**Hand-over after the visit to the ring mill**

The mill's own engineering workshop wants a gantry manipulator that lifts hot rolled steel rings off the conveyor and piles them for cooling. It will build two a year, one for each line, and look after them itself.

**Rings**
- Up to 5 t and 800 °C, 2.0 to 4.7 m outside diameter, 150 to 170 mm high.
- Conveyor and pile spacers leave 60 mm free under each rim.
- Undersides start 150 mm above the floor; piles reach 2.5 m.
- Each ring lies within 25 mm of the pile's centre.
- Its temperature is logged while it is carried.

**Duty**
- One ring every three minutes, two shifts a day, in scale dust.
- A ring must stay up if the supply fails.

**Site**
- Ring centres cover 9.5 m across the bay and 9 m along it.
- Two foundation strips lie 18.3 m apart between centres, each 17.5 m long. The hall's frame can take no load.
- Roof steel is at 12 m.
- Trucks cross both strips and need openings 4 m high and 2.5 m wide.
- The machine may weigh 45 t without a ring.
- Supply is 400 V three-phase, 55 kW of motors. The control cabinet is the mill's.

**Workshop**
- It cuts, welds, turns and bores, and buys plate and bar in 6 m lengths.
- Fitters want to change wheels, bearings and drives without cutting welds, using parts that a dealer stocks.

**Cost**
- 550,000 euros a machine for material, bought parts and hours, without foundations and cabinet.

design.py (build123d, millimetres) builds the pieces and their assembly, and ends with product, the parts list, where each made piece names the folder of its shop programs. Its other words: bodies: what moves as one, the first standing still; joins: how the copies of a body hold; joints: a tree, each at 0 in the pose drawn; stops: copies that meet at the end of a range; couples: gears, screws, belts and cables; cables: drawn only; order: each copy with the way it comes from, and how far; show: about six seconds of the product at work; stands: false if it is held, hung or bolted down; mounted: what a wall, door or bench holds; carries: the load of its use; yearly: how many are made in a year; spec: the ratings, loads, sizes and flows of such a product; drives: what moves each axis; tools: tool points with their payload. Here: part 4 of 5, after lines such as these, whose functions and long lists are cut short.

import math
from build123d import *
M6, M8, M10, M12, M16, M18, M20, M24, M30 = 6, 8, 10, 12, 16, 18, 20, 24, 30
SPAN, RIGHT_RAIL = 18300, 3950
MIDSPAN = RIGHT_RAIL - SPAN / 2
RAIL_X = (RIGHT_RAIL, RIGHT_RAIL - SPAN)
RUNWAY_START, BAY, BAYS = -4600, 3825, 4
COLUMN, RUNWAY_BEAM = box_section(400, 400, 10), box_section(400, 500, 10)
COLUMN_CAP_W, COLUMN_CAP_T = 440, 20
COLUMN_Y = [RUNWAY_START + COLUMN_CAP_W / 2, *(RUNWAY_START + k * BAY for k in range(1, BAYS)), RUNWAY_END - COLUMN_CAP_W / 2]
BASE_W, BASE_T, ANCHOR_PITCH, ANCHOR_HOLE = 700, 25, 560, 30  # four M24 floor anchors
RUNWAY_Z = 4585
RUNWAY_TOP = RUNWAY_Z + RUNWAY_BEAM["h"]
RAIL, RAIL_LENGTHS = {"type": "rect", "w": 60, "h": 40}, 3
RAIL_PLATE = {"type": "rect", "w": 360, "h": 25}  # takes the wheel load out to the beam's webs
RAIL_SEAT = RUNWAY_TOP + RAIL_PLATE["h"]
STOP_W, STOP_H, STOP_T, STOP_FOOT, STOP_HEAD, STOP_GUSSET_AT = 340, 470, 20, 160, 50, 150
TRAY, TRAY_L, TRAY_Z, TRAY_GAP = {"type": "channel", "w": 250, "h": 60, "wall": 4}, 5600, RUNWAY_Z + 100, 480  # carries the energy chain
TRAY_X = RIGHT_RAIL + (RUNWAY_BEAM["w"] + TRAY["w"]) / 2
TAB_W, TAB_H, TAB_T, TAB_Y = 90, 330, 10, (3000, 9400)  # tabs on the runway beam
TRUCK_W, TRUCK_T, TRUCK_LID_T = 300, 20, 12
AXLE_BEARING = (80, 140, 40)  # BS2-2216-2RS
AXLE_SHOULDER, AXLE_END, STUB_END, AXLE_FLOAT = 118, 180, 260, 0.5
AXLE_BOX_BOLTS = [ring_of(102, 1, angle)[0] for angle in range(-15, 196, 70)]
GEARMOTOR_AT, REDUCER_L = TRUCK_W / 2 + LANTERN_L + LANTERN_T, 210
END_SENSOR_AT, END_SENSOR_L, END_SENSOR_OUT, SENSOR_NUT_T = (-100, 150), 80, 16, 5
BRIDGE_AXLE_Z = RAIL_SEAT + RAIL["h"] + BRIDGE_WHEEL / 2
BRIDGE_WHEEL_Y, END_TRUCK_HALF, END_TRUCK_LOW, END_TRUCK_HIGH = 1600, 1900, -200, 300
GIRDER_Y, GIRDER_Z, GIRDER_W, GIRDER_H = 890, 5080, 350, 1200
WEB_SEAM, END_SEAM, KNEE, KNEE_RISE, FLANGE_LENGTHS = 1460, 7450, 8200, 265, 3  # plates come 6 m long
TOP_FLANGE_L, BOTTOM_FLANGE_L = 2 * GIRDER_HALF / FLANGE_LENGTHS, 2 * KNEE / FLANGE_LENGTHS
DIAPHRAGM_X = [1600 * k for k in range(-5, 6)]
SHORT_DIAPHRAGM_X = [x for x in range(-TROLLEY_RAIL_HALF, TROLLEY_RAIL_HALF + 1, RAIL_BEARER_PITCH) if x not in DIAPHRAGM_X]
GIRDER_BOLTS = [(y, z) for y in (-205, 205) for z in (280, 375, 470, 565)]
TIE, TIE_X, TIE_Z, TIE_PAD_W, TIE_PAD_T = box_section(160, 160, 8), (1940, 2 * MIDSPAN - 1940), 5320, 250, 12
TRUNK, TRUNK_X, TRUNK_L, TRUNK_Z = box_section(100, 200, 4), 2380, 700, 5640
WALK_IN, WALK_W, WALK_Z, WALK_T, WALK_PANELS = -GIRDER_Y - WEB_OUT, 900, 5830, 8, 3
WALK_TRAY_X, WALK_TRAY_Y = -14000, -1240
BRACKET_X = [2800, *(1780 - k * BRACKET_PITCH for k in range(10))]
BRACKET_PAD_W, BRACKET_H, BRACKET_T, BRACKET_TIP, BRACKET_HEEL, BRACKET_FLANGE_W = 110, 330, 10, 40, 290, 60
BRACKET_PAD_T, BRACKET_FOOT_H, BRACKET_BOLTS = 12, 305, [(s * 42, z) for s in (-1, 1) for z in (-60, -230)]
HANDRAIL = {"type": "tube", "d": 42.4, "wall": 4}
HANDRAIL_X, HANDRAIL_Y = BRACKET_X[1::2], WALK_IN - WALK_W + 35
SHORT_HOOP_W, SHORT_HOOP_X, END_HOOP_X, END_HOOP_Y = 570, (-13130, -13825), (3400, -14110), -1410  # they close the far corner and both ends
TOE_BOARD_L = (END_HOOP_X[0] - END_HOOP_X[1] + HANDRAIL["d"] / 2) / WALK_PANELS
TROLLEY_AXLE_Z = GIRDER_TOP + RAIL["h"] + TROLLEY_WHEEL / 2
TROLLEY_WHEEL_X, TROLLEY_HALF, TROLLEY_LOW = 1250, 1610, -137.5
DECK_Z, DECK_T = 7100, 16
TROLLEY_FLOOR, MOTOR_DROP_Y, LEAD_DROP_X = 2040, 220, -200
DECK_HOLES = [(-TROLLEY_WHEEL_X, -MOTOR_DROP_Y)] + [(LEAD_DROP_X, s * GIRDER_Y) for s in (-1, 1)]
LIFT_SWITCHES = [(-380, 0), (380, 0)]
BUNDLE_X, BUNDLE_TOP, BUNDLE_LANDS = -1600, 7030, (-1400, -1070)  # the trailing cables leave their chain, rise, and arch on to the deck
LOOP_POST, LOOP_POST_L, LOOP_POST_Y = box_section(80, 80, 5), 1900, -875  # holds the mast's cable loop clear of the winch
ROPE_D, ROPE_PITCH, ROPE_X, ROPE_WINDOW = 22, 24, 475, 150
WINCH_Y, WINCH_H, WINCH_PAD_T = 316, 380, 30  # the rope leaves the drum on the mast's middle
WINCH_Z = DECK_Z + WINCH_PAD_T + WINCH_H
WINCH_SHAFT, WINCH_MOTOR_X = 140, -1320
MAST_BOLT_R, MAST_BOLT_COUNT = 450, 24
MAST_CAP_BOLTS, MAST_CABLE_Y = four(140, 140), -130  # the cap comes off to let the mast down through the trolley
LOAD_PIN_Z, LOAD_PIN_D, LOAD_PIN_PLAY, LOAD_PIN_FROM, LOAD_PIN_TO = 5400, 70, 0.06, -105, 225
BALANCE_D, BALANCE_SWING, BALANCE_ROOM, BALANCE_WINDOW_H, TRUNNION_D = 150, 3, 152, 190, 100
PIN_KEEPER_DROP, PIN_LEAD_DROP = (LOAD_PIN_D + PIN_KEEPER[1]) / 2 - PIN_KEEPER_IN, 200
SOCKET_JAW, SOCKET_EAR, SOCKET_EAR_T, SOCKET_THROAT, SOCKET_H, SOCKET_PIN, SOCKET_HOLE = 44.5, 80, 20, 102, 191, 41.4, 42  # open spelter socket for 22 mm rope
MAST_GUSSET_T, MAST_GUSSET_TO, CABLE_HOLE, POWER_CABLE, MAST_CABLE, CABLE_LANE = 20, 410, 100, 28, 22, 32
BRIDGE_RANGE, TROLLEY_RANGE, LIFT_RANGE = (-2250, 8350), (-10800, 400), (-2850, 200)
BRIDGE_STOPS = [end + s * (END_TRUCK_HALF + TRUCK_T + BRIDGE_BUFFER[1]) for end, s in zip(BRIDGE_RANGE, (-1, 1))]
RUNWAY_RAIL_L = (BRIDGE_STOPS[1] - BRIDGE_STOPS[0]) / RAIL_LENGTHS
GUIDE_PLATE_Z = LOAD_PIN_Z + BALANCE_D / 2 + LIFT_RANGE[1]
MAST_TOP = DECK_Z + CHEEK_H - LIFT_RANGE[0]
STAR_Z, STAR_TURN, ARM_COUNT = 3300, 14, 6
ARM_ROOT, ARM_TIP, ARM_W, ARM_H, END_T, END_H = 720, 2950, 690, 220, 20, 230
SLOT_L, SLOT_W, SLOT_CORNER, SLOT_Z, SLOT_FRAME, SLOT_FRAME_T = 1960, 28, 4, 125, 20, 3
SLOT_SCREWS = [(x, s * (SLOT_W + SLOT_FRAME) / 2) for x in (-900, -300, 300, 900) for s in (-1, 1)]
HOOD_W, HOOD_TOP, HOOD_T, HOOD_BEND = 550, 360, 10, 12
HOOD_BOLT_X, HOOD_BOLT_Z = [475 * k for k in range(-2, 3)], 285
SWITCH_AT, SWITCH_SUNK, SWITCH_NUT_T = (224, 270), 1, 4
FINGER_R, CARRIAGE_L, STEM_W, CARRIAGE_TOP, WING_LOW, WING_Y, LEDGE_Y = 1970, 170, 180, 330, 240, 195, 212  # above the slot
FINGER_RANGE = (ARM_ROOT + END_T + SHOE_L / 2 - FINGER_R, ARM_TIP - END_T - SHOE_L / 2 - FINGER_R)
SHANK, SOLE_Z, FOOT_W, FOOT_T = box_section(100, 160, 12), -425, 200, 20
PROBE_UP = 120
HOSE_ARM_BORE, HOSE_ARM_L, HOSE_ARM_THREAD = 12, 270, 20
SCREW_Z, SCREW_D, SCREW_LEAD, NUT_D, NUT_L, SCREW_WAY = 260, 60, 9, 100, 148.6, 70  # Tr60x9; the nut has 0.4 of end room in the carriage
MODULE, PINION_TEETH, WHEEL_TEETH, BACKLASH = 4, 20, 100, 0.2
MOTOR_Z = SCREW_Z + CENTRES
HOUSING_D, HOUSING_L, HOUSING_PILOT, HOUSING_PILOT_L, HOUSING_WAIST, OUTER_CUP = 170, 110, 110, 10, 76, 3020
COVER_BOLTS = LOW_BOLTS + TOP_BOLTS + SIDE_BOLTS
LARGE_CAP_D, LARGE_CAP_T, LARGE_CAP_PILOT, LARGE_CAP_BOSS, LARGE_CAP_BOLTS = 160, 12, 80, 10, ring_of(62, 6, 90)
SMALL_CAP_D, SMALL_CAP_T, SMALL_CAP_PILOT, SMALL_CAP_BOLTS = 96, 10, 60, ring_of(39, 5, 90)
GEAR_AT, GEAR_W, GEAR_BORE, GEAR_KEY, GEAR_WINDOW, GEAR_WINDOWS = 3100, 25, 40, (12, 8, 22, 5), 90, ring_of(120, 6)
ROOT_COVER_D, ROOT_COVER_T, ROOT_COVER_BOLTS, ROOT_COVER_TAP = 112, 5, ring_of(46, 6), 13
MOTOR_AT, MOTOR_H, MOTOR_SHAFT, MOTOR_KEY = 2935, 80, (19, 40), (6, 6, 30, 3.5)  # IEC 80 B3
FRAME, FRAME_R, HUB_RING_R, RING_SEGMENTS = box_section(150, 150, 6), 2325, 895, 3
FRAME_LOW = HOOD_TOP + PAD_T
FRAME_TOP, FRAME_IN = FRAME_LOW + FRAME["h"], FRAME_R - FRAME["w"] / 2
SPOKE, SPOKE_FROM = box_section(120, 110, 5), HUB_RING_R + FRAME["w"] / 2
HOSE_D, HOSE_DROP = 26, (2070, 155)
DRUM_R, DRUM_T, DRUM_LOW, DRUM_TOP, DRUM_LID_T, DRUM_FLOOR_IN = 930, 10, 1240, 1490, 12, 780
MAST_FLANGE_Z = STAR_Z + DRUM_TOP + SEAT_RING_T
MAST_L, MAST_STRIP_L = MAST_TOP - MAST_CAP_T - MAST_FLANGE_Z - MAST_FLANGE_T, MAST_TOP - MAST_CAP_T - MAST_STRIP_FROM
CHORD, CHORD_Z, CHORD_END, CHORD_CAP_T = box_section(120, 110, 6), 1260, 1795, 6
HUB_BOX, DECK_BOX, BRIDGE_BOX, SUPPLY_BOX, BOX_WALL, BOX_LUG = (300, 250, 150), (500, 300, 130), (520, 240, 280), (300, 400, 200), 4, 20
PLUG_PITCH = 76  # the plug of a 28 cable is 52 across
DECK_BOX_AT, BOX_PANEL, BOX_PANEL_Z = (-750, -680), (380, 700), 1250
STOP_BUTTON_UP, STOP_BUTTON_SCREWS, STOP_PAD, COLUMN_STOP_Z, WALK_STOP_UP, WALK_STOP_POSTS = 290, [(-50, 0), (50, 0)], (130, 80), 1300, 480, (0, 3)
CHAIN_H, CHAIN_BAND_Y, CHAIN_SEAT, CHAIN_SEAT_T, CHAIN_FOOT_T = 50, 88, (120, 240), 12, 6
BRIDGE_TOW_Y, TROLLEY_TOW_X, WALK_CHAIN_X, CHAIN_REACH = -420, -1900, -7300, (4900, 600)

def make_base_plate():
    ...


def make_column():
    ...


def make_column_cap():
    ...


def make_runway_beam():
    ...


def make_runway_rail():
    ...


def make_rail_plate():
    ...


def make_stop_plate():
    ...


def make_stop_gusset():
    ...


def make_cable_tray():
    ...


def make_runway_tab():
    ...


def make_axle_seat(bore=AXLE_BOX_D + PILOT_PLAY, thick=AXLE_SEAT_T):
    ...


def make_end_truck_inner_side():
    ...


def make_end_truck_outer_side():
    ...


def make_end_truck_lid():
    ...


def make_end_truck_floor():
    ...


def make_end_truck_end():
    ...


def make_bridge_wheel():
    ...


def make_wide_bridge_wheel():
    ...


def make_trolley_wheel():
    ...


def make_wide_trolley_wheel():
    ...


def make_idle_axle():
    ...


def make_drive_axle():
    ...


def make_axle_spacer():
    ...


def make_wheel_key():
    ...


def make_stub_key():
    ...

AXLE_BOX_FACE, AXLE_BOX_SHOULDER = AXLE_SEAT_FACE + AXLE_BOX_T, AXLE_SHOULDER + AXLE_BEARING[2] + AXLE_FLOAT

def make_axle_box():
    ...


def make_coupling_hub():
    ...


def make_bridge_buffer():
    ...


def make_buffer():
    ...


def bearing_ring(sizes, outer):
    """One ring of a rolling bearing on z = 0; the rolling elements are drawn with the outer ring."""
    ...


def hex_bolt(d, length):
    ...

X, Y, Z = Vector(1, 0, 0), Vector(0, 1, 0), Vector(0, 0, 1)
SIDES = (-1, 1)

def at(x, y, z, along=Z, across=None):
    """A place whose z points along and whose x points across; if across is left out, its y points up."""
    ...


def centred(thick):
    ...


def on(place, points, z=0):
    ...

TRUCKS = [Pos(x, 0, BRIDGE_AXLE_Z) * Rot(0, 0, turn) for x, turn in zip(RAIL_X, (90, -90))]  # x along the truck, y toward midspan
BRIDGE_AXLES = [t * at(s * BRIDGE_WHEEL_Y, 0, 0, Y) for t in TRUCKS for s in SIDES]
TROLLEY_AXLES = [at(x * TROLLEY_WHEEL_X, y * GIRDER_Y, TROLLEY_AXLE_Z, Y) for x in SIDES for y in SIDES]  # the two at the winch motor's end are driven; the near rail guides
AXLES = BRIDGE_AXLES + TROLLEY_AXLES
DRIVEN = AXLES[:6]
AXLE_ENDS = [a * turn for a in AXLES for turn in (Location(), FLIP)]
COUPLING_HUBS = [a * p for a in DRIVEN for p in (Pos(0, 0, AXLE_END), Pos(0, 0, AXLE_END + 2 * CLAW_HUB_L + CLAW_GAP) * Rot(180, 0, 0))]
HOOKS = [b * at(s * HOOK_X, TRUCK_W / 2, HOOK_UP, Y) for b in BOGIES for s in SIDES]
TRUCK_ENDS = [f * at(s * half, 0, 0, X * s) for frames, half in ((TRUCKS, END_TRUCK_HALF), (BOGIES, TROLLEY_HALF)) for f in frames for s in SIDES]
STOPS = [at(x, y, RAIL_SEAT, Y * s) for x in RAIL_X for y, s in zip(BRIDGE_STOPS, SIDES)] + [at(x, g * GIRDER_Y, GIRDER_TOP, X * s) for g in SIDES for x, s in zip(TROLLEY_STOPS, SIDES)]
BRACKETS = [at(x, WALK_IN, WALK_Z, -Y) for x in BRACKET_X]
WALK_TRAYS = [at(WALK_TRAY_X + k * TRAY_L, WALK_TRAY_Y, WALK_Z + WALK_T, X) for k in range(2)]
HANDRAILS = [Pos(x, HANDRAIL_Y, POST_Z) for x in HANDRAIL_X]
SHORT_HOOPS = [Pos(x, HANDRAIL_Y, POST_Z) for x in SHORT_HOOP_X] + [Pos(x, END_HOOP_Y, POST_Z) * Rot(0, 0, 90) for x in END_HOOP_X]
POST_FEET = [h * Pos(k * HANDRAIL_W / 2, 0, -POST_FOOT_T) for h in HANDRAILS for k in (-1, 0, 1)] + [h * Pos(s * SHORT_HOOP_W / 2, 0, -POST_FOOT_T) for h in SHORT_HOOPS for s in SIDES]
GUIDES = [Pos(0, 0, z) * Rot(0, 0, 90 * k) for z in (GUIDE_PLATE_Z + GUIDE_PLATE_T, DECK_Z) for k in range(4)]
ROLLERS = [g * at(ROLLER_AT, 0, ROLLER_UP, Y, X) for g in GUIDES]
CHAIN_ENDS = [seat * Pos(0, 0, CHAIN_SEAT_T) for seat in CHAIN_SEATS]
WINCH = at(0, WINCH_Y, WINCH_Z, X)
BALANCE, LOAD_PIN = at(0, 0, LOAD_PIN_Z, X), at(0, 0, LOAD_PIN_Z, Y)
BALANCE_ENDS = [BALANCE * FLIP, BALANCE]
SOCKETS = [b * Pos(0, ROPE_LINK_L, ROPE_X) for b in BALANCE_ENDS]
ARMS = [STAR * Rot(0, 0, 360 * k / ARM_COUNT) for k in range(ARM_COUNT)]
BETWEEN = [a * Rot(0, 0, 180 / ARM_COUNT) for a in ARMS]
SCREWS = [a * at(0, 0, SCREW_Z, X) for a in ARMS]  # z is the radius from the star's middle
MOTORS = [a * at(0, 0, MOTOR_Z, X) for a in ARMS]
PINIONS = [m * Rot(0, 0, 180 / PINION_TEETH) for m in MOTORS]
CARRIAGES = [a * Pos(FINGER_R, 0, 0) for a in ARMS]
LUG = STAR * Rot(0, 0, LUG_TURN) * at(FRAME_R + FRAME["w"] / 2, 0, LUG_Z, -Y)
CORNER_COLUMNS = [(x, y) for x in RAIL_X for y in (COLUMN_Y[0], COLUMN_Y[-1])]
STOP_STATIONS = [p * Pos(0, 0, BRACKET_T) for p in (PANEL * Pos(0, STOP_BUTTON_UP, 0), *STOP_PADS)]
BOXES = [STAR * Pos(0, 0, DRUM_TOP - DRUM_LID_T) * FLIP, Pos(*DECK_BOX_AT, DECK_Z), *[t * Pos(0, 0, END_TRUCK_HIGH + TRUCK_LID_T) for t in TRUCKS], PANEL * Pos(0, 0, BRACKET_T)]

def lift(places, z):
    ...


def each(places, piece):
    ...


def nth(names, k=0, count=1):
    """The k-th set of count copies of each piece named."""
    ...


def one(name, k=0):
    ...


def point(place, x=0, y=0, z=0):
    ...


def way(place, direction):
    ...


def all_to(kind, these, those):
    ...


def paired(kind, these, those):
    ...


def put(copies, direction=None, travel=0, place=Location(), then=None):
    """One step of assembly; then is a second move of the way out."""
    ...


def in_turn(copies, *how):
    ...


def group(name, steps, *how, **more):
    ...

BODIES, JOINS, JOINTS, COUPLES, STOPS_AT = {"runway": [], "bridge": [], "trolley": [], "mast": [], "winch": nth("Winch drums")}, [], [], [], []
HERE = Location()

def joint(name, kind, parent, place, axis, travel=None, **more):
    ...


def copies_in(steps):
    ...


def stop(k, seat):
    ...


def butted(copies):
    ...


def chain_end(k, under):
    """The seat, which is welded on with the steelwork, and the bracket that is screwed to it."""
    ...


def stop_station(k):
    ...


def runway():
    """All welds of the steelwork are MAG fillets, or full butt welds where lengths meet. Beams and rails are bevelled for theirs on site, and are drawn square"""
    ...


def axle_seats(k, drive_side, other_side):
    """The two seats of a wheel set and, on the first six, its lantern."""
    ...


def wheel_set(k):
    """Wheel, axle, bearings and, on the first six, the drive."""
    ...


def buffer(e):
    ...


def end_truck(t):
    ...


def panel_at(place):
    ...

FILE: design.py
def walkway():
    pads, feet, webs, flanges = (nth(name, 0, len(BRACKET_X)) for name in ("Bracket pad", "Bracket foot", "Bracket web", "Bracket flange"))
    for k, x in enumerate(BRACKET_X):
        JOINS.extend([[pads[k], web_at(x, 0, 0), "weld"], *all_to("weld", [webs[k]], [feet[k], flanges[k], panel_at(BRACKETS[k])])])
    JOINS.extend(paired("weld", nth("Walkway panel", 0, 3), ["Long web-1", "Middle web-1", "Long web-2"]) + paired("weld", nth("Cable tray", 1, 2), ["Walkway panel-3", "Walkway panel-2"]))
    JOINS.extend(paired("weld", nth("Walkway end bar", 0, 2) * 2, ["End web-1", "End web-2", "Walkway panel-1", "Walkway panel-3"]) + butted(nth("Walkway panel", 0, WALK_PANELS)))
    frames, shorts = len(HANDRAILS), len(SHORT_HOOPS)
    for k in range(frames):
        hoop, post = nth("Handrail hoop, Handrail post", k)
        JOINS.extend(paired("weld", nth("Post foot", k, 3), [hoop, post, hoop]) + [[post, hoop, "weld"]] + all_to("weld", nth("Knee rail", k, 2), [hoop, post]))
    for k in range(shorts):
        JOINS.extend(all_to("weld", [one("Short hoop", k)], [one("Short knee rail", k), *[one("Post foot", 3 * frames + 2 * k + i) for i in range(2)]]))
    JOINS.extend([one("Post foot", k), panel_at(place), "weld"] for k, place in enumerate(POST_FEET))
    JOINS.extend(paired("weld", nth("Stop pad", 2, 2), [one("Handrail post", k) for k in WALK_STOP_POSTS]))
    JOINS.extend([one("Toe board", int((END_HOOP_X[0] - place.position.X) / TOE_BOARD_L)), one("Post foot", k), "weld"] for k, place in enumerate(POST_FEET[:-4]))
    JOINS.extend(butted(nth("Toe board", 0, WALK_PANELS)) + paired("weld", [one("End toe board", k) for k in (0, 0, 1, 1)], nth("Post foot", 0, len(POST_FEET))[-4:]))
    seat, bracket = chain_end(2, "Cable tray-4")
    return [put(pads, -Y, 200), put(feet, -Y, 200), put(nth("Bracket bolt", 0, len(BRACKET_X) * len(BRACKET_BOLTS)), -Y, 200), put(webs, -Y, 200), put(flanges, -Z, 800),
            put(nth("Walkway end bar", 0, 2), -Y, 200), *in_turn(nth("Walkway panel", 0, 3), -Y, 1000), *in_turn(nth("Cable tray", 1, 2), -Y, 1000), seat,
            put(nth("Post foot", 0, len(POST_FEET)), Z, 800), *in_turn(nth("Toe board", 0, WALK_PANELS), Z, 200), put(nth("End toe board", 0, 2), Z, 200), put(nth("Handrail post", 0, frames), Z, 800), put(nth("Handrail hoop", 0, frames) + nth("Short hoop", 0, shorts), Z, 800),
            put(nth("Knee rail", 0, 2 * frames), -Y, 300), *[put(one("Short knee rail", k), -Y, 150, SHORT_HOOPS[k]) for k in range(shorts)], put(nth("Stop pad", 2, 2), Y, 300),
            *bracket, *stop_station(5), *stop_station(6)]


def web_at(x, g, side):
    """The web plate at x, on the near (0) or far (1) side of a girder."""
    if abs(x - MIDSPAN) < WEB_SEAM:
        return one("Middle web", 2 * g + side)
    return one("Long web" if abs(x - MIDSPAN) < END_SEAM else "End web", 4 * g + 2 * side + (x < MIDSPAN))


def girder(g):
    tops, bottoms, rails = (nth(name, g, 3) for name in ("Top flange", "Bottom flange", "Trolley rail"))
    middles, knees, plates, pads = (nth(name, g, 2) for name in ("Middle web", "Knee flange", "Girder end plate", "Tie pad"))
    longs, ends, ribs = nth("Long web", g, 4), nth("End web", g, 4), nth("Diaphragm", g, len(DIAPHRAGM_X)) + nth("Short diaphragm", g, len(SHORT_DIAPHRAGM_X))
    JOINS.extend(all_to("weld", [tops[1], bottoms[1]], middles + longs) + all_to("weld", [tops[1]], tops[::2]) + all_to("weld", [bottoms[1]], bottoms[::2]))
    JOINS.extend(paired("weld", rails, tops[::-1]) + all_to("weld", rails[::2], [tops[1]]) + butted(rails) + stop(4 + 2 * g, tops[2]) + stop(5 + 2 * g, tops[0]) + paired("weld", longs, ends))
    for rib, x in zip(ribs, DIAPHRAGM_X + SHORT_DIAPHRAGM_X):
        JOINS.extend(all_to("weld", [rib], [tops[1 - round(x / TOP_FLANGE_L)], web_at(MIDSPAN + x, g, 0), web_at(MIDSPAN + x, g, 1)]))
    for h in range(2):
        JOINS.extend(all_to("weld", [tops[2 * h], bottoms[2 * h]], longs[h::2] + ends[h::2]) + all_to("weld", ends[h::2], [knees[h], plates[h]]) + paired("weld", longs[h::2], middles))
        JOINS.extend([[knees[h], bottoms[2 * h], "weld"], *all_to("weld", [plates[h]], [tops[2 * h], knees[h]]), *all_to("weld", [pads[h]], [web_at(TIE_X[h], g, 1 - g), one("Girder tie", h)])])
    JOINS.extend([["Cable trunk-1", web_at(TRUNK_X, 1, 0), "weld"]] * g)
    # Flanges and webs are spliced on the bed, from both sides, before they are boxed.
    spliced = lambda name, middle, *pairs: [f"{name} {g + 1}", [put(middle), *[put(pair, Z, 1500) for pair in pairs]]]
    webs = [step for side, s in enumerate(SIDES) for step in group(*spliced(("near web", "far web")[side], middles[side], longs[2 * side:2 * side + 2], ends[2 * side:2 * side + 2]), Y * s, 300)]
    steps = [put(tops[1]), put(tops[::2], -Z, 100), put(ribs, -Z, 300), *webs, *group(*spliced("bottom flange", bottoms[1], bottoms[::2]), -Z, 300), put(knees, -Z, 600),
             put(plates[0], X, 200), put(plates[1], -X, 200), *in_turn(rails, Z, 200), put(nth("Stop plate", 2 + g, 2), Z, 600), put(nth("Stop gusset", 2 + g, 4), Z, 600), put(pads, Y * (1 - 2 * g), 200),
             *([put("Cable trunk-1", -Y, 300)] if g else walkway())]
    return [*group(f"girder {g + 1}", steps, Z, 1500), *[put(nth("Girder bolt", 4 * g + k, len(GIRDER_BOLTS) // 2), X * (1 if k > 1 else -1), 100 if g else 900) for k in range(4)]]


def guide_roller(k):
    name, roller, bushes, pin = f"guide roller {k + 1}", one("Guide roller", k), nth("Roller bush", k, 2), one("Roller pin", k)
    BODIES[name] = [roller, *bushes]
    JOINS.extend(all_to("press", bushes, [roller]))
    joint(name, "hinge", "trolley", ROLLERS[k], Z)
    COUPLES.append({"follows": name, "drive": "lift", "between": [roller, one("Mast strip", 2 * (k % 4))], "friction": True})
    return [*group(name, [put(roller), put(bushes[0], -Z, 100, ROLLERS[k]), put(bushes[1], Z, 100, ROLLERS[k])], X, 400 if k < 4 else 200, GUIDES[k]), put(pin, Z, 600, ROLLERS[k]),
            *[step for j in (2 * k, 2 * k + 1) for step in group(f"jack {j + 1}", [put(one("Jack bolt", j)), put(one("Jack nut", j), -X, 80, GUIDES[k])], X, 45, GUIDES[k], then=Z * 130)]]


def mast():
    face, back, head, beam = nth("Mast face, Mast back, Mast head, Balance beam")
    sides, gussets, cheeks, strips = *(nth(name, 0, 2) for name in ("Mast side", "Mast gusset", "Pivot cheek")), nth("Mast strip", 0, 8)
    JOINS.extend(all_to("weld", [face, back, *cheeks], sides) + all_to("weld", [face, back, *sides], ["Mast flange-1", head]))
    JOINS.extend(all_to("weld", gussets, ["Mast flange-1"]) + paired("weld", gussets, sides[::-1]) + paired("weld", strips, [wall for wall in (sides[1], back, sides[0], face) for _ in SIDES]))
    welded = [put("Mast flange-1"), put(face, Z, 200), put(sides, Y, 700), *in_turn(cheeks, Y, 700), put(back, Y, 700), put(head, Z, 200), put(gussets[0], X, 500), put(gussets[1], -X, 500),
              *[put(strips[2 * k:2 * k + 2], X, 200, GUIDES[k]) for k in range(4)]]
    ends = [put(one(name, e), Z, 300, BALANCE_ENDS[e]) for e in range(2) for name in ("Rope link", "Balance spacer", "Balance cap", "Balance bolt")]
    steps = [*group("mast", welded, -Z, MAST_L), put("Mast cap-1", Z, 200), put(nth("Mast cap bolt", 0, 4), Z, 200), put("Cable grip-1", Z, 100),
             put(beam, X, 1200), put("Load pin-1", Y, 500), put("Pin keeper-1", -Z, 60, then=Y * 400), put(nth("Keeper bolt", 0, 2), Y, 400), *ends]
    BODIES["balance"] = [beam, *copies_in(ends)]
    BODIES["mast"] += [copy for copy in copies_in(steps) if copy not in BODIES["balance"]]
    joint("balance", "hinge", "mast", LOAD_PIN, Z, (-BALANCE_SWING, BALANCE_SWING), holds_by="load")
    STOPS_AT.extend({"joint": "balance", "at": s * BALANCE_SWING, "between": [beam, gusset]} for s, gusset in zip(SIDES, gussets[::-1]))
    return steps


def rope_end(e):
    name = f"rope end {e + 1}"
    BODIES[name] = socket, pin, nut = nth("Rope socket, Socket pin, Socket nut", e)
    joint(name, "hinge", "balance", SOCKETS[e], Z, slack=True)
    return [put(socket, Y, 300, SOCKETS[e]), put(pin, -Z, 130, SOCKETS[e], X * 1500), put(nut, Z, 300, SOCKETS[e])]


def hook(k):
    plate, rib, toe = nth("Hook plate, Hook rib, Hook toe", k)
    JOINS.extend(all_to("weld", [rib], [plate, toe]))
    return [*group(f"hook {k + 1}", [put(plate), put(rib, Z, 200, HOOKS[k]), put(toe, X, 300, HOOKS[k])], Z, 150, HOOKS[k], then=Y * -1500), put(nth("Hook bolt", k, 4), Z, 300, HOOKS[k])]


def trolley():
    floors, ends, beams, posts, cheeks = (nth(name, 0, count) for name, count in (("Trolley floor", 2), ("Trolley end", 4), ("Cross beam", 4), ("Tower post", 4), ("Roller cheek", 16)))
    sides = [copy for b in range(2) for copy in nth("Trolley inner side, Trolley side", b)]
    JOINS.extend(all_to("weld", ["Deck-1"], sides + ends + beams + posts + cheeks[8:] + nth("Winch pad", 0, 4)) + all_to("weld", ["Guide plate-1"], posts + cheeks[:8]))
    panels = nth("Tower side, Tower end", 0, 2)
    JOINS.extend(all_to("weld", beams, sides[::2]) + all_to("weld", ["Deck-1"], [*panels, "Loop post-1"]) + all_to("weld", panels[:2], beams[1:3]))
    JOINS.extend(paired("weld", panels * 2, [posts[k] for k in (2, 0, 1, 0, 3, 1, 2, 3)]) + paired("weld", [sides[1], "Cable arm-1", "Cable post-1"], nth("Cable arm, Cable post, Cable post head")))
    JOINS.extend(all_to("press", nth("Cable bush", 0, len(DECK_HOLES)), ["Deck-1"]) + [["Cable grip-1", "Mast cap-1", "press"], [*nth("Cable arm", 0, 2), "weld"]])
    for b in range(2):
        JOINS.extend(all_to("weld", sides[2 * b:2 * b + 2], [floors[b], *ends[2 * b:2 * b + 2]]))
    seat, bracket = chain_end(3, "Cable arm-2")
    seats = [step for k in range(4, 8) for step in axle_seats(k, *(sides[:2], sides[:1:-1])[k % 2])]
    steps = [put("Deck-1"), put(sides[::2], -Z, 300), put(beams, -Z, 900), put(sides[1::2], -Z, 900), put(floors, -Z, 300), put(ends, -Z, 900), put(posts, -Z, 900), put(panels, -Z, 1500),
             *group("guide plate", [put("Guide plate-1"), put(cheeks[:8], Z, 300)], -Z, 300), put(cheeks[8:], Z, 300), put(nth("Winch pad", 0, 4), Z, 300), put("Loop post-1", Z, 300),
             put("Cable arm-1", -Y, 300), put("Cable arm-2", -X, 300), put("Cable post-1", Z, 300), put("Cable post head-1", Z, 300), seat, *seats, *bracket, *mast(), *[step for k in range(8) for step in guide_roller(k)],
             *[put(one(name, k), Z, 60, then=X * (600 * s)) for i, s in enumerate(SIDES) for name, k in (("Travel switch", i), ("Switch nut", 2 * ARM_COUNT + i))], *[step for k in range(4, 8) for step in wheel_set(k)],
             *[step for e in range(4, 8) for step in buffer(e)],
             put(nth("Winch reducer, Winch motor, Winch drums, Winch brake, Winch limit") + nth("Winch bearing", 0, 2), Z, 100, then=Y * 2000), put(nth("Winch bolt", 0, 8), Z, 900), *rope_end(0), *rope_end(1),
             put("Deck box-1", Z, 900), put(nth("Box bolt", 1, 4), Z, 900), put(nth("Cable bush", 0, len(DECK_HOLES)), Z, 30, then=Y * -300)]
    return [*group("trolley", steps, Z, 2500), *[step for k in range(len(HOOKS)) for step in hook(k)]]


def star_frame():
    hub, rim, posts, spokes, ribs = nth("Hub ring segment", 0, 3), nth("Frame segment", 0, 3), nth("Hub post", 0, 6), nth("Spoke", 0, 6), nth("Drum rib", 0, 6)
    JOINS.extend(paired("weld", hub + rim, hub[1:] + hub[:1] + rim[1:] + rim[:1]) + all_to("weld", ribs, nth("Drum core, Drum lid, Drum shell")) + all_to("weld", ["Drum floor-1"], [*posts, "Drum shell-1"]))
    JOINS.extend(all_to("weld", ["Drum lid-1"], nth("Drum core, Drum shell, Seat ring")) + [["Lifting lug-1", rim[0], "weld"]])
    trusses, hoods = [], []
    for k, place in enumerate(ARMS):
        chord, cap, outer, inner, apex, knee, hood, stool = nth("Top chord, Chord cap, Outer strut, Inner strut, Apex gusset, Chord gusset, Arm hood, Motor stool", k)
        pads, keepers, rings = nth("Frame pad", k, 2), nth("Shoe keeper", k, 2), [hub[k // 2], rim[k // 2]]
        JOINS.extend(all_to("weld", [chord], ["Drum shell-1", cap, outer, inner, knee]) + all_to("weld", [inner], [posts[k], apex, knee]) + all_to("weld", [outer], [apex, rings[1]]))
        JOINS.extend(all_to("weld", [spokes[k]], rings) + all_to("weld", [one("Spoke plate" if k % 2 else "Spoke tab", k // 2)], [spokes[k], rings[1]]))
        JOINS.extend([[posts[k], rings[0], "weld"], *paired("weld", pads, rings), *all_to("weld", [hood], [*pads, *keepers, stool]), *all_to("weld", [one("Frame gusset", k)], [hood, rings[1]])])
        trusses += [put(inner, Y, 200, place), put(outer, Z, 400), put(chord, Z, 400), put([apex, knee], Y, 200, place), put(cap, X, 800, place)]
        hoods += group(f"hood {k + 1}", [put(hood), put(keepers, -Z, 300), put(stool, Z, 200)], -Z, 400)
    drum = [put("Drum lid-1"), put("Drum core-1", -Z, 300), put(ribs, -Z, 300), put("Drum shell-1", -Z, 400), put("Drum floor-1", -Z, 200), put("Seat ring-1", Z, 200)]
    return [put(hub[0]), *in_turn(hub[1:], Z, 300), put(spokes, Z, 300), *in_turn(rim, Z, 300), put(nth("Spoke plate, Spoke tab", 0, 3), -Z, 200), put(nth("Frame pad", 0, 12), -Z, 200),
            put("Lifting lug-1", Z, 300), put(posts, Z, 300), *group("hub drum", drum, Z, 300), *trusses, *hoods, put(nth("Frame gusset", 0, ARM_COUNT), Z, 400)]


def arm(k):
    """One arm with its carriage and drive, as it is lifted into its hood."""
    a, n = ARMS[k], k + 1
    mine = lambda names, count=1: nth(names, k, count)
    out, back, above = (X, 400, a), (-X, 400, a), (Z, 500, a)
    beams, lids, guides, ends = mine("Slotted beam, Plain beam"), mine("Beam lid", 2), mine("Shoe guide", 2), mine("Root plate, Tip plate")
    shoes, cones, cups, inners, outers = (mine(name, 2) for name in ("Slide shoe", "Taper cone", "Taper cup", "Pinion bearing inner", "Pinion bearing outer"))
    screw, pinion, shank = mine("Lead screw, Pinion shaft, Finger shank")
    JOINS.extend(all_to("weld", ends, beams + lids) + paired("weld", lids * 2, beams + guides) + all_to("weld", [shank], mine("Finger head, Finger foot")))
    JOINS.extend(all_to("weld", mine("Case rim"), mine("Case back, Case flange")) + all_to("weld", mine("Case lug, Case rib"), mine("Case back")))
    dowels, nipples, plugs = mine("Case dowel", 4), mine("Grease nipple", 3), mine("Oil plug", 2)
    JOINS.extend(all_to("press", dowels[:2], mine("Screw housing")) + all_to("press", dowels[2:], mine("Case flange")))
    JOINS.extend(all_to("weld", mine("Root link"), [ends[0]]) + all_to("snap", mine("Root circlip"), [screw]))
    JOINS.extend(all_to("press", [screw], cones + mine("Root bearing inner, Cover bearing inner, Gear key")) + all_to("press", [pinion], inners + mine("Pinion key")))
    JOINS.extend(all_to("press", mine("Screw housing"), cups + mine("Screw seal, Dust seal")) + all_to("press", mine("Seal cap"), mine("Pinion seal")))
    JOINS.extend(all_to("press", mine("Jaw coupling"), [pinion, *mine("Finger rotor")]))  # its two hubs are keyed, with a set screw each, and part at the spider
    cheeks, webs = mine("Carriage back, Carriage front"), mine("Carriage side, Carriage wing", 2) + mine("Carriage top")
    JOINS.extend(all_to("weld", cheeks, webs + mine("Carriage sole")))
    BODIES[f"finger {n}"] = [*cheeks, *webs, *mine("Carriage sole, Lead nut, Nut retainer, Nut set screw, Heat barrier, Finger head, Finger shank, Finger foot, Ring probe, Hose arm"), *shoes,
                             *mine("Retainer bolt", 2), *mine("Shoe screw, Finger screw", 4), *nipples]
    BODIES[f"screw {n}"] = [screw, *cones, *mine("Root bearing inner, Root circlip, Cover bearing inner, Gear spacer, Gear key, Gear wheel, Lock nut")]
    BODIES[f"pinion {n}"] = [pinion, *inners, *mine("Pinion key, Jaw coupling, Finger rotor")]
    joint(f"finger {n}", "slide", "mast", CARRIAGES[k] * Pos(0, 0, SCREW_Z), X, FINGER_RANGE)
    joint(f"screw {n}", "hinge", "mast", SCREWS[k] * Pos(0, 0, OUTER_CUP), Z)
    joint(f"pinion {n}", "hinge", "mast", MOTORS[k] * Pos(0, 0, GEAR_AT), Z)
    COUPLES.append({"follows": f"screw {n}", "drive": f"finger {n}", "ratio": -360 / SCREW_LEAD, "between": [screw, one("Lead nut", k)], "unit": True})
    COUPLES.append({"follows": f"pinion {n}", "drive": f"screw {n}", "ratio": -WHEEL_TEETH / PINION_TEETH, "between": [pinion, one("Gear wheel", k)]})
    STOPS_AT.extend({"joint": f"finger {n}", "at": end, "between": [shoes[0], plate]} for end, plate in zip(FINGER_RANGE, ends))
    carriage = [put(cheeks[0]), put(webs, *out), put(cheeks[1], *out), put(mine("Carriage sole"), -Z, 100),
                *[step for i, s in enumerate(SIDES) for step in (*group(f"shoe {2 * k + i + 1}", [put(shoes[i]), put(nipples[i], Y * -s, 50, a)], Y * s, 150, a), put(nth("Shoe screw", 2 * k + i, 2), Y * s, 150, a))]]
    case = [put(mine("Case back")), put(mine("Case rim"), *out), put(mine("Case flange"), *out), put(mine("Case lug, Case rib"), *back), put(plugs[1], *back)]
    housing = [put(mine("Screw housing")), put([cones[0], cups[0]], *back), put(mine("Dust seal"), *back), put(mine("Housing O-ring"), *out), put(dowels[0], *back), put(dowels[1], *out)]
    sealed = lambda cap, ring, side, *more: group(f"{cap.lower()} {n}", [put(mine(cap)), put(ring, *side), *more], *(back if side is out else out))
    small_rings = mine("Small cap O-ring", 2)
    finger = [put(shank), put(mine("Finger head"), Z, 100), put(mine("Finger foot"), -Z, 100), put(mine("Ring probe"), *back)]
    steps = [put(ends[0]), put(beams, *out), put(lids, *above), put(ends[1], *out), put(mine("Root link"), -Z, 300), put(guides, *above), *group(f"carriage {n}", carriage, *above),
             put(mine("Lead screw, Lead nut"), X, 2400, a), put(mine("Nut retainer"), *above), put([*mine("Retainer bolt", 2), nipples[2]], X, 60, a), put(mine("Nut set screw"), *above),
             put(mine("Root bearing inner, Root bearing outer"), *back), put(mine("Root circlip"), *back), put(mine("Root block"), *back), put(mine("Root bolt", 4), *back),
             *group(f"housing {n}", housing, *out), put([cones[1], cups[1]], *out), put(mine("Gear spacer"), *out), put(mine("Screw seal"), *out),
             *group(f"gear case {n}", case, *out), put(mine("Bonded washer", 4), *out), put(mine("Housing screw", 4), *out),
             *sealed("Seal cap", small_rings[0], out, put(mine("Pinion seal"), *out)), put(mine("Seal cap bolt", 3), *back),
             *group(f"pinion {n}", [put(pinion), put([inners[0], outers[0]], *back), put([inners[1], outers[1]], *out)], *out), put(mine("Pinion key"), X, 400, PINIONS[k]), put(mine("Jaw coupling"), *back),
             put(mine("Gear key"), Y, 30, a, X * 300), put(mine("Gear wheel"), *out), put(mine("Lock nut"), *out), put(mine("Cover bearing inner, Cover bearing outer"), *out),
             put(mine("Root cover"), *back), put(mine("Root cover bolt", len(ROOT_COVER_BOLTS)), *back),  # until here an anvil backs the screw through the root block's bore
             put(dowels[2:], *out), put(mine("Gasket"), *out), put(mine("Case cover"), *out), *sealed("Large cap", mine("Large cap O-ring"), back), *sealed("Small cap", small_rings[1], back),
             put(mine("Large cap bolt", len(LARGE_CAP_BOLTS)) + mine("Small cap bolt", len(SMALL_CAP_BOLTS)), *out), put(mine("Cover bolt", len(COVER_BOLTS)) + plugs[:1], *out), put(mine("Breather"), *back),
             *in_turn(nth("Limit switch, Switch nut", 2 * k), *back), *in_turn(nth("Limit switch, Switch nut", 2 * k + 1), X, 60, a, Y * 300),
             put(mine("Slot frame"), -Y, 100, a), put(mine("Slot screw", len(SLOT_SCREWS)), -Y, 100, a), put(mine("Hose arm"), -Y, 400, a),
             put(mine("Heat barrier"), -Z, 200), *group(f"finger {n}", finger, -Z, 200), put(mine("Finger screw", 4), *above)]
    hung = [*group(f"arm {n}", steps, -Z, 800), put(mine("Hood shim", 2), X, 2500, a), *[put(nth("Hood bolt", 2 * k + i, len(HOOD_BOLT_X)), Y * s, 100, a) for i, s in enumerate(SIDES)]]
    fitted = [put(mine("Motor shim"), *above), put(mine("Finger motor, Finger rotor"), -X, 40, a, Z * 400), *[put(mine("Motor bolt", 4)[i::2], Z, 26, a, Y * (300 * s)) for i, s in enumerate(SIDES)],
              put(mine("Encoder guard"), *above), *[put(nth("Guard screw", 2 * k + i, 2), Y * s, 300, a) for i, s in enumerate(SIDES)]]
    return hung, fitted


def star():
    arms = [arm(k) for k in range(ARM_COUNT)]
    JOINS.extend([["Shackle pin-1", "Lifting lug-1", "linked"], ["Cable bush-4", "Drum lid-1", "press"], *all_to("press", nth("Mast dowel", 0, 2), ["Seat ring-1"])])
    steps = [*star_frame(), *[step for hung, _ in arms for step in hung], *[step for _, fitted in arms for step in fitted],
             put(nth("Mast dowel", 0, 2), Z, 200), put("Cable bush-4", Z, 200), put("Hub box-1", -Z, 1600), put(nth("Box bolt", 0, 4), -Z, 1600), put("Shackle bow-1", X, 300, LUG), put("Shackle pin-1", -Z, 200, LUG)]
    return [*group("star", steps, -Z, 500), *[put(nth("Mast bolt", k, MAST_BOLT_COUNT // 2), Z, 100) for k in range(2)]]


# The bridge stands on its rails by its weight; the trolley is kept on its own by its hooks. The ranges run from stop to stop, and the controller ends each working stroke short of them:
# 100 on bridge and trolley, 70 at the top of the lift and 50 at its bottom. The buffers take the laden bridge at 90 % of its speed, wherever the trolley stands, and the trolley at full speed.
JOINTS += [{"name": name, "type": "slide", "on": parent, "moves": body, "at": where, "axis": axis, "range": list(travel), "lifts_off": name == "bridge"} for name, parent, body, where, axis, travel in (
    ("bridge", "runway", "bridge", [MIDSPAN, 0, BRIDGE_AXLE_Z], [0, 1, 0], BRIDGE_RANGE), ("trolley", "bridge", "trolley", [0, 0, TROLLEY_AXLE_Z], [1, 0, 0], TROLLEY_RANGE),
    ("lift", "trolley", "mast", [0, 0, DECK_Z], [0, 0, 1], LIFT_RANGE))]
joint("winch", "hinge", "trolley", WINCH, Z)
COUPLES.append({"follows": "winch", "drive": "lift", "ratio": -math.degrees(1 / WINCH_Y), "cable": True})
STOPS_AT += [{"joint": name, "at": end, "between": pair} for name, travel, pairs in (
    ("bridge", BRIDGE_RANGE, (["Bridge buffer-1", "Stop plate-1"], ["Bridge buffer-2", "Stop plate-2"])), ("trolley", TROLLEY_RANGE, (["Buffer-1", "Stop plate-5"], ["Buffer-2", "Stop plate-6"])),
    ("lift", LIFT_RANGE, (["Mast cap-1", "Roller cheek-9"], ["Balance beam-1", "Guide plate-1"]))) for end, pair in zip(travel, pairs)]

STAGES = {"runway": runway(), "bridge": [*end_truck(0), *end_truck(1), *girder(0), *girder(1), put(nth("Girder tie", 0, 2), -Z, 600)], "trolley": trolley(), "mast": star()}
MOVING = {copy for copies in BODIES.values() for copy in copies}
for body, stage in STAGES.items():
    BODIES[body] += [copy for copy in copies_in(stage) if copy not in MOVING]


# ================================================================ ropes and cables
SLEEVED, HOSE = "#b9bdbd plastic", "#dfe3dc plastic"  # glass fibre sleeves keep the ring's heat off the star's cables


def run(body, place, *corners):
    """Corners of a cable on one body; a fourth number is that corner's own bend radius."""
    return [(body, Vector(point(place, *corner[:3])), corner[3:]) for corner in corners]


def drawn(d, finish, through):
    return {"d": d, "finish": finish, "through": [[body, [round(v, 1) for v in p], [round(v, 3) for v in heading.normalized()]] for body, p, heading in through]}


def laid(d, corners, finish="black rubber"):
    """A cable in straight runs, with bends of four diameters' radius."""
    through = [(*corners[0][:2], corners[1][1] - corners[0][1])]
    for (_, before, _), (body, p, radius), (_, after, _) in zip(corners, corners[1:], corners[2:]):
        arrive, leave = (p - before).normalized(), (after - p).normalized()
        back = max(radius or [4 * d]) * math.tan(math.radians(arrive.get_angle(leave) / 2))
        through += [(body, p - arrive * back, arrive)] * ((p - arrive * back - through[-1][1]).length > d) + [(body, p + leave * back, leave)]
    return drawn(d, finish, through + [(*corners[-1][:2], corners[-1][1] - corners[-2][1])])


def hung(d, points, first, last, finish):
    """A cable that flows through its points, from the heading first to the heading last."""
    headings = [first, *(after[1] - before[1] for before, after in zip(points, points[2:])), last]
    return drawn(d, finish, [(body, p, heading) for (body, p, _), heading in zip(points, headings)])


def rope(s):
    """From its socket up to the drum, and three and a half turns round it."""
    turns = [math.radians(90 * k) for k in range(1, 15)]
    wound = [("winch", Vector(s * (ROPE_X + ROPE_PITCH * a / math.tau), WINCH_Y * (1 - math.cos(a)), WINCH_Z + WINCH_Y * math.sin(a)), Vector(0, math.sin(a), math.cos(a))) for a in turns]
    up_the_mast = [(body, Vector(point(SOCKETS[s > 0], y=y)), Z) for body, y in ((f"rope end {1 + (s > 0)}", SOCKET_H), ("mast", 2 * SOCKET_H))]
    return drawn(ROPE_D, "dark steel", [*up_the_mast, ("trolley", Vector(s * ROPE_X, 0, WINCH_Z), Z), *wound])


def through_chain(k, across, start):
    """The corners of a run through an energy chain, the bridge's (0) or the trolley's (1), from its fixed bracket round the loop to its moving one."""
    (low, high), (fixed, moving), middle = CHAIN_ENDS[2 * k:2 * k + 2], ("runway", "bridge", "trolley")[k:k + 2], CHAIN_H / 2
    rise = high.position.Z - low.position.Z
    return (run(fixed, low, *[(start, across, middle)] * (start > 0), (CHAIN_REACH[k], across, middle, rise / 2)) + run(moving, low, (CHAIN_REACH[k], across, middle + rise, rise / 2))
            + run(moving, high, *[(start, across, middle)] * (start > 0)))


def energy_chains():
    """Two bought steel chains, cambered to carry their upper runs."""
    return [laid(CHAIN_H, through_chain(k, s * CHAIN_BAND_Y, CHAIN_SEAT[0] / 2), "dark steel") for k in range(2) for s in SIDES]


def stop_lead(body, k):
    return run(body, STOP_STATIONS[k], (0, -34, 26))


def runway_cables():
    d, y, tall, wide = POWER_CABLE, COLUMN_Y[2], SUPPLY_BOX[1], BRIDGE_BOX[1]
    wall, low, high = RIGHT_RAIL + COLUMN["w"] / 2 + BRACKET_T, *(end.position.Z + CHAIN_H / 2 for end in CHAIN_ENDS[:2])
    cables = [laid(8, run("runway", BOXES[4], (0, tall / 2, 26), (0, STOP_BUTTON_UP - 34, 26)))]
    for k in range(4):
        across, plug, into = CABLE_LANE * (k - 1.5), (wall + 60 + PLUG_PITCH * (k // 2), y + 90 * SIDES[k % 2]), PLUG_PITCH * (k - 1.5)
        x = TRAY_X + across
        cables.append(laid(d, run("runway", HERE, (*plug, BOX_PANEL_Z + tall / 2), (*plug, BOX_PANEL_Z + 600), (x, plug[1], BOX_PANEL_Z + 1300), (x, plug[1], low)) + through_chain(0, across, 0)
                           + run("bridge", HERE, (x, into, high, 3 * d), (RIGHT_RAIL + wide / 2, into, high))))
    for k, (x, column) in enumerate(CORNER_COLUMNS):
        plug, aside, front = (wall + 160, y + 30 * (k - 1.5)), BASE_W / 2 + 70 + 12 * k, RUNWAY_START - 1100 - 12 * k
        round_the_cell = [(RIGHT_RAIL + aside, front, 4), (x - aside, front, 4), (x - aside, column + aside, 4)] if x < 0 else [(x + aside, column + aside, 4)]
        on_the_floor = [(*plug, BOX_PANEL_Z - tall / 2), (*plug, 200), (RIGHT_RAIL + aside, plug[1], 4), *round_the_cell, (x, column + aside, 4), (x, column + COLUMN["w"] / 2 + BRACKET_T + 26, 200)]
        cables.append(laid(8, run("runway", HERE, *on_the_floor) + stop_lead("runway", 1 + k)))
    return cables

def bridge_cables():
    d, lid, end, (across, up), floor = POWER_CABLE, END_TRUCK_HIGH + TRUCK_LID_T, BRIDGE_BOX[0] / 2, END_SENSOR_AT, WALK_Z + WALK_T
    tail, terminals, walk, cables = END_TRUCK_HALF + TRUCK_T + END_SENSOR_OUT - END_SENSOR_L, GEARMOTOR_AT + REDUCER_L + 104, floor + TRAY["wall"] + d / 2, []
    for truck in TRUCKS:
        for s in SIDES:
            cables += [laid(16, run("bridge", truck, (s * end, 80, lid + 25), (s * BRIDGE_WHEEL_Y, 80, lid + 25), (s * BRIDGE_WHEEL_Y, terminals, lid + 25), (s * BRIDGE_WHEEL_Y, terminals, 178))),
                       laid(6, run("bridge", truck, (s * tail, s * across, up), (0, s * across, up), (0, s * across, lid)))]

    def to_walkway(x, row, y):
        z = BRIDGE_AXLE_Z + lid + row
        return [(x, -end, z), (x, -500, z), (x, -800, max(z, walk)), (x, y, max(z, walk))]
    outer, inner = (RAIL_X[0] + PLUG_PITCH, RAIL_X[1] - PLUG_PITCH), (RAIL_X[0] - PLUG_PITCH, RAIL_X[1] + PLUG_PITCH)
    for size, (right, left), y in ((d, inner, WALK_TRAY_Y - 150), (16, RAIL_X, WALK_TRAY_Y - 185)):
        on_the_floor = [(x, y, floor + size / 2) for x in (END_HOOP_X[0], END_HOOP_X[1] + 300)]
        cables.append(laid(size, run("bridge", HERE, *to_walkway(right, 200, y), *on_the_floor, *to_walkway(left, 200, y)[::-1])))
    for k, (x, post) in enumerate(zip(outer, WALK_STOP_POSTS)):
        y = HANDRAIL_Y + HANDRAIL["d"] / 2 + BRACKET_T + 26
        cables.append(laid(8, run("bridge", HERE, *to_walkway(x, 200, y), (END_HOOP_X[k] + 300 * k, y, floor + 4), (HANDRAIL_X[post], y, floor + 4, 100)) + stop_lead("bridge", 5 + k)))
    for k in (-1, 0, 1):
        y, turn, into, deck, (low, high) = WALK_TRAY_Y + CABLE_LANE * k, BUNDLE_LANDS[0] - CABLE_LANE * k, DECK_BOX_AT[1] + PLUG_PITCH * k, DECK_Z + 40, (e.position.Z + CHAIN_H / 2 for e in CHAIN_ENDS[2:])
        cables.append(laid(d, run("bridge", HERE, *to_walkway(RAIL_X[0] - PLUG_PITCH * k, 110, y), (WALK_CHAIN_X + 700, y, walk), (WALK_CHAIN_X + 200, y, low)) + through_chain(1, -CABLE_LANE * k, 0)
                           + run("trolley", HERE, (BUNDLE_X, y, high, 150), (BUNDLE_X, y, BUNDLE_TOP, 150), (turn, BUNDLE_LANDS[1], deck), (turn, into, deck), (DECK_BOX_AT[0] - DECK_BOX[0] / 2, into, deck))))
    return cables


def trolley_cables():
    (x, y), (length, width, height), z, motor, switch = DECK_BOX_AT, DECK_BOX, DECK_Z + 25, TROLLEY_AXLE_Z + 149, TROLLEY_AXLE_Z + END_SENSOR_AT[1]
    right, back, wheel, up, outboard, terminals = x + length / 2, y + width / 2, -TROLLEY_WHEEL_X, LEAD_DROP_X, 2 * GIRDER_Y - MOTOR_DROP_Y, WINCH_MOTOR_X + 95
    on_deck = lambda d, *corners: laid(d, run("trolley", HERE, *corners))
    cables = [on_deck(POWER_CABLE, (x + 30, back, z + 35), (x + 30, -330, z + 35), (x + 30, -330, WINCH_Z + 190), (x + 30, -45, WINCH_Z + 190), (terminals, -45, WINCH_Z + 190)),
              on_deck(16, (x + 110, back, z + 35), (x + 110, -330, z + 35), (x + 110, -330, WINCH_Z + 250), (x + 110, -110, WINCH_Z + 250), (terminals, -110, WINCH_Z + 250)),
              on_deck(10, (right, y - 20, z), (895, y - 20, z), (895, -100, z), (895, 100, WINCH_Z - 300), (895, WINCH_Y - 100, WINCH_Z - 300)),
              on_deck(12, (right, y - 60, z), (1040, y - 60, z), (1040, WINCH_Y, z), (1040, WINCH_Y, WINCH_Z - 55)),
              on_deck(14, (x - 210, back, z), (x - 210, -430, z), (wheel, -430, z), (wheel, -MOTOR_DROP_Y, z), (wheel, -MOTOR_DROP_Y, motor)),
              on_deck(14, (x - 160, back, z), (x - 160, -360, z), (wheel + 150, -360, z), (wheel + 150, 1100, z), (wheel + 150, 1100, motor + 150), (wheel, outboard, motor + 150), (wheel, outboard, motor))]
    for s in SIDES:
        end, near, far, lane = s * (TROLLEY_HALF + TRUCK_T + END_SENSOR_OUT - END_SENSOR_L), -GIRDER_Y + s * END_SENSOR_AT[0], GIRDER_Y + s * END_SENSOR_AT[0], 15 * s
        cables += [on_deck(6, (end, near, switch), (up, near, switch), (up, -GIRDER_Y + lane, DECK_Z - 150), (up, -GIRDER_Y + lane, z), (x + lane, -GIRDER_Y + lane, z), (x + lane, y - width / 2, z)),
                   on_deck(6, (end, far, switch), (up, far, switch), (up, GIRDER_Y + lane, DECK_Z - 150), (up, GIRDER_Y + lane, z), (x - 70 - lane, GIRDER_Y + lane, z), (x - 70 - lane, back, z)),
                   on_deck(6, (s * LIFT_SWITCHES[1][0], 0, GUIDE_PLATE_Z + 46), (s * LIFT_SWITCHES[1][0], 0, GUIDE_PLATE_Z + 160), (s * 450, -50, GUIDE_PLATE_Z + 300), (s * 450, -50, z),
                           (s * 450, y + 60 - lane, z), (right, y + 60 - lane, z))]
    head, lid, post, behind = MAST_TOP + 280, STAR_Z + DRUM_TOP - DRUM_LID_T, DECK_Z + LOOP_POST_L, LOOP_POST_Y - LOOP_POST["h"] / 2 - MAST_CABLE / 2
    for s in SIDES:
        lane, plug = s * CABLE_LANE / 2, (x + s * PLUG_PITCH / 2, y)
        up_the_post = run("trolley", HERE, (*plug, DECK_Z + height), (*plug, DECK_Z + 300), (plug[0], behind, DECK_Z + 550), (lane, behind, DECK_Z + 900 - lane), (lane, behind, post + 130), (lane, behind + 200, post + 130), (lane, behind + 200, post - 260, 120))
        down_the_mast = run("mast", HERE, (lane, -470, post - 260, 120), (lane, -470, head, 170), (lane, MAST_CABLE_Y, head, 170), (lane, MAST_CABLE_Y, LOAD_PIN_Z - 200), (lane, -8, MAST_FLANGE_Z + 100), (lane, -8, lid))
        cables.append(laid(MAST_CABLE, up_the_post + down_the_mast))
    lead = LOAD_PIN_Z - PIN_LEAD_DROP
    return [*cables, laid(8, run("mast", HERE, (0, LOAD_PIN_TO + 25, LOAD_PIN_Z), (0, 300, LOAD_PIN_Z), (0, 300, lead), (0, 22, lead), (0, 22, lid)), SLEEVED)]


# About 1,300 of each hose hangs free, enough for both ends of its finger's stroke. These are the loops, arm by arm.
HOSE_WIDE = [(1750, -985, 295), (1600, -945, 210), (1450, -845, 195), (1520, -690, 205), (1780, -560, 190), (1950, -460, 135)]
HOSE_LOOPS = [HOSE_WIDE, [(1840, -865, 260), (1780, -930, 65), (1760, -895, -125), (1810, -725, -180), (1900, -620, -70), (1960, -495, 75)], HOSE_WIDE, HOSE_WIDE,
              [(1760, -880, 270), (1700, -640, 110), (1760, -625, -65), (1860, -670, -140), (1970, -650, -110), (1990, -510, 40)],
              [(2000, -1010, 290), (2150, -1020, 200), (2205, -900, 70), (2200, -690, -30), (2130, -540, -10), (2010, -470, 100)]]


def arm_cables(k):
    a, spoke, finger = ARMS[k], BETWEEN[k - 1], f"finger {k + 1}"
    box, under, over, plug, probe = DRUM_TOP - DRUM_LID_T - HUB_BOX[2], DRUM_LOW - 45, CHORD_Z + CHORD["w"] + 8, MOTOR_Z + 22, SOLE_Z + FOOT_T + PROBE_UP
    on_spoke, loop, (t, z), lead = FRAME_LOW + SPOKE["h"] + HOSE_D / 2, HOSE_LOOPS[k], SWITCH_AT, 44 - END_T + SWITCH_SUNK
    hose = [*run("mast", spoke, (1800, 0, on_spoke), (1990, 80, on_spoke), (*HOSE_DROP, FRAME_LOW - 5)), *run("mast", a, *loop[:4]),
            *run(finger, a, *loop[4:], (FINGER_R, -STEM_W / 2 - HOSE_ARM_L, SLOT_Z))]
    sleeve = hung(HOSE_D, hose, Vector(way(spoke, X)), Vector(way(a, Y)), HOSE)
    to_hose = laid(4, run("mast", a, (90, -45, box), (90, -45, under - 25), (800, -40, under - 25), (800, -40, FRAME_TOP + 30))
                   + run("mast", spoke, (800, 0, FRAME_TOP + 10), (1000, 0, FRAME_TOP + 10), (1100, 0, on_spoke), (1800, 0, on_spoke)), SLEEVED)
    to_probe = laid(4, run(finger, CARRIAGES[k], (0, -STEM_W / 2 - HOSE_ARM_L, SLOT_Z), (0, 0, SLOT_Z), (0, 0, -100), (25, 0, -200), (25, 0, probe), (-5, 0, probe)))
    return [laid(14, run("mast", a, (100, 0, box), (100, 0, under), (760, 75, under), (1000, 75, under), (1120, 75, over + 10), (1300, 0, over), (CHORD_END + 40, 0, over), (CHORD_END + 40, 0, CHORD_Z - 30),
                         (FRAME_R + 85, 0, FRAME_TOP + 10), (FRAME_R + 150, 190, plug), (MOTOR_AT - 110, 190, plug), (MOTOR_AT - 110, 123, plug)), SLEEVED),
            laid(6, run("mast", a, (ARM_TIP + lead, t, z), (ARM_TIP + 60, t, z), (ARM_TIP + 60, t, plug), (MOTOR_AT - 70, t, plug), (MOTOR_AT - 70, 123, plug)), SLEEVED),
            laid(6, run("mast", a, (ARM_ROOT - lead, t, z), (ARM_ROOT - 60, t, z), (ARM_ROOT - 60, t, HOOD_TOP + 20), (800, 40, FRAME_TOP + 40), (800, 40, under - 25), (50, 25, under - 25), (50, 25, box)), SLEEVED),
            sleeve, {**to_hose, "through": to_hose["through"] + sleeve["through"][1:-1] + to_probe["through"]}]


# Supply: the control cabinet (PLC, safety relay, contactors, inverters, braking resistors) stands apart and plugs into the box on the column.
#   400 V three-phase, 125 A fused in the cabinet: a 30 kW inverter for the winch (56 A, 84 A peak), 18.5 kW for the four bridge motors (33 A, 50 A), 5.5 kW for the two trolley
#     motors (10 A, 15 A) and six of 1.1 kW for the fingers (1.9 A, 2.9 A each), each behind its own breaker. Each bridge and trolley motor has a breaker of its own
#     in its box (9 A, 5 A), and every motor a thermistor on a bus input; either stops its whole axis.
#   Brakes: 400 V through a rectifier at each motor and at the winch's disc, 0.3 A each, on two cores from one safety contactor an axis, and one more for the disc.
#   24 V, 10 A fused, from the cabinet's supply unit, and the fieldbus: the bus nodes in the two bridge boxes, the deck box and the hub box, and all encoders.
#   Four screened chain cables of 28 mm reach the right bridge box: winch (4 x 25 mm2), bridge (4 x 10 mm2), trolley and fingers (25 x 2.5 mm2, 23 used), and control
#     (20 brake cores and 12 safety cores of 0.75 mm2, 24 V on 2 x 2.5 mm2, bus pair). All but the bridge's go on to the deck box.
#   Left bridge box: two links along the walkway, power (28 mm, 4 x 10 mm2) and control (16 mm: 2 brake cores, 8 safety cores, 24 V, bus pair).
#   Travel motors: one hybrid cable each from their box, 16 mm (4 x 2.5 mm2) on the bridge and 14 mm (4 x 1.5 mm2) on the trolley, with brake, thermistor, 24 V and bus pairs.
#   Winch: 28 mm (4 x 25 mm2) and 16 mm (brake, thermistor, 24 V and bus for the encoder) to the motor; 10 mm to the disc brake; 12 mm to the geared limit and its absolute encoder.
#   Star: two cables of 22 mm down the mast to the hub box, power (19 x 1.5 mm2) and control (12 brake cores, 24 V, bus pair), and a 14 mm hybrid branch to each finger motor,
#     with brake, thermistor, encoder and the outer limit switch. Each thermocouple's lead runs through a hanging hose, the hose arm, the carriage and the shank.
#   Inputs of the nearest bus node: 4 laser distance sensors, which read foil on the stop plates and so give the true place of the trolley and of both ends of the bridge;
#     2 travel switches, which slow the lift near its top; 12 finger limit switches; 6 thermocouples; the load pin (overload and slack rope).
#   Safety relay, hard-wired on two channels: 7 stop buttons (the supply box, the four corner columns, two on the walkway), the gate switch of the site's fence, the 4 final limits
#     of bridge and trolley, and the winch's geared limit, which opens 60 before the top of the lift and 40 before its bottom. Any of them takes the inverters' torque enable and closes all brakes.
#   Earth: each power cable has its own core from stud to stud, and each box bonds the steelwork that it is bolted to; wheels, rollers and ropes are no earth path.
#   Fixed cables are tied to the steelwork every 300 and lie in ducts on the floor; ties and ducts are left out
CABLES = [*map(rope, SIDES), *energy_chains(), *runway_cables(), *bridge_cables(), *trolley_cables(), *[cable for k in range(ARM_COUNT) for cable in arm_cables(k)]]

if __name__ == "__main__":
    assembly = Compound(children=[
        *each([Pos(x, y, 0) for x in RAIL_X for y in COLUMN_Y], make_base_plate()),  # Base plate
        *each([Pos(x, y, BASE_T) for x in RAIL_X for y in COLUMN_Y], make_column()),  # Column
        *each([Pos(x, y, RUNWAY_Z - COLUMN_CAP_T) for x in RAIL_X for y in COLUMN_Y], make_column_cap()),  # Column cap
        *each([at(x, RUNWAY_START + k * BAY, RUNWAY_Z + RUNWAY_BEAM["h"] / 2, Y) for x in RAIL_X for k in range(BAYS)], make_runway_beam()),  # Runway beam
        *each([at(x, BRIDGE_STOPS[0] + k * RUNWAY_RAIL_L, RAIL_SEAT + RAIL["h"] / 2, Y) for x in RAIL_X for k in range(RAIL_LENGTHS)], make_runway_rail()),  # Runway rail
        *each([at(x, RUNWAY_START + k * BAY, RAIL_SEAT - RAIL_PLATE["h"] / 2, Y) for x in RAIL_X for k in range(BAYS)], make_rail_plate()),  # Rail plate
        *each(STOPS, make_stop_plate()),  # Stop plate
        *each([p * at(s * STOP_GUSSET_AT, 0, STOP_T, -X, Z) * centred(STOP_T) for p in STOPS for s in SIDES], make_stop_gusset()),  # Stop gusset
        *each([at(TRAY_X, COLUMN_Y[2] + y, TRAY_Z, Y) for y in (-TRAY_GAP / 2 - TRAY_L, TRAY_GAP / 2)] + WALK_TRAYS, make_cable_tray()),  # Cable tray
        *each([at(RIGHT_RAIL - RUNWAY_BEAM["w"] / 2 - TAB_W, y, RUNWAY_TOP - TAB_H - 25, -Y) for y in TAB_Y], make_runway_tab()),  # Runway tab
        *each([t * at(0, TRUCK_W / 2 - TRUCK_T, 0, Y) for t in TRUCKS], make_end_truck_inner_side()),  # End truck inner side
        *each([t * at(0, -TRUCK_W / 2, 0, Y) for t in TRUCKS], make_end_truck_outer_side()),  # End truck outer side
        *each(lift(TRUCKS, END_TRUCK_HIGH), make_end_truck_lid()),  # End truck lid
        *each(lift(TRUCKS, END_TRUCK_LOW + 10), make_end_truck_floor()),  # End truck floor
        *each(TRUCK_ENDS[:4], make_end_truck_end()),  # End truck end
        *each(lift(TRUCK_ENDS[:4], TRUCK_T), make_bridge_buffer()),  # Bridge buffer
        *each(lift(TRUCK_ENDS[4:], TRUCK_T), make_buffer()),  # Buffer
        *each(lift(AXLE_ENDS, TRUCK_W / 2 - TRUCK_T), make_axle_seat()),  # Axle seat
        *each(BRIDGE_AXLES[:2], make_bridge_wheel()),  # Bridge wheel
        *each(BRIDGE_AXLES[2:], make_wide_bridge_wheel()),  # Wide bridge wheel
        *each(TROLLEY_AXLES[::2], make_trolley_wheel()),  # Trolley wheel
        *each(TROLLEY_AXLES[1::2], make_wide_trolley_wheel()),  # Wide trolley wheel
        *each(DRIVEN, make_drive_axle()),  # Drive axle
        *each(AXLES[6:], make_idle_axle()),  # Idle axle
        *each(AXLES, make_axle_spacer()),  # Axle spacer
        *each(AXLES, make_wheel_key()),  # Wheel key
        *each(DRIVEN, make_stub_key()),  # Stub key
        *each(lift(AXLE_ENDS, AXLE_SHOULDER), bearing_ring(AXLE_BEARING, False)),  # Axle bearing inner
        *each(lift(AXLE_ENDS, AXLE_SHOULDER), bearing_ring(AXLE_BEARING, True)),  # Axle bearing outer
        *each(AXLE_ENDS, make_axle_box()),  # Axle box
        *each([p for e in AXLE_ENDS for p in on(e, AXLE_BOX_BOLTS, AXLE_BOX_FACE)], hex_bolt(M16, 40)),  # Axle box bolt
        *each(COUPLING_HUBS, make_coupling_hub()),  # Coupling hub
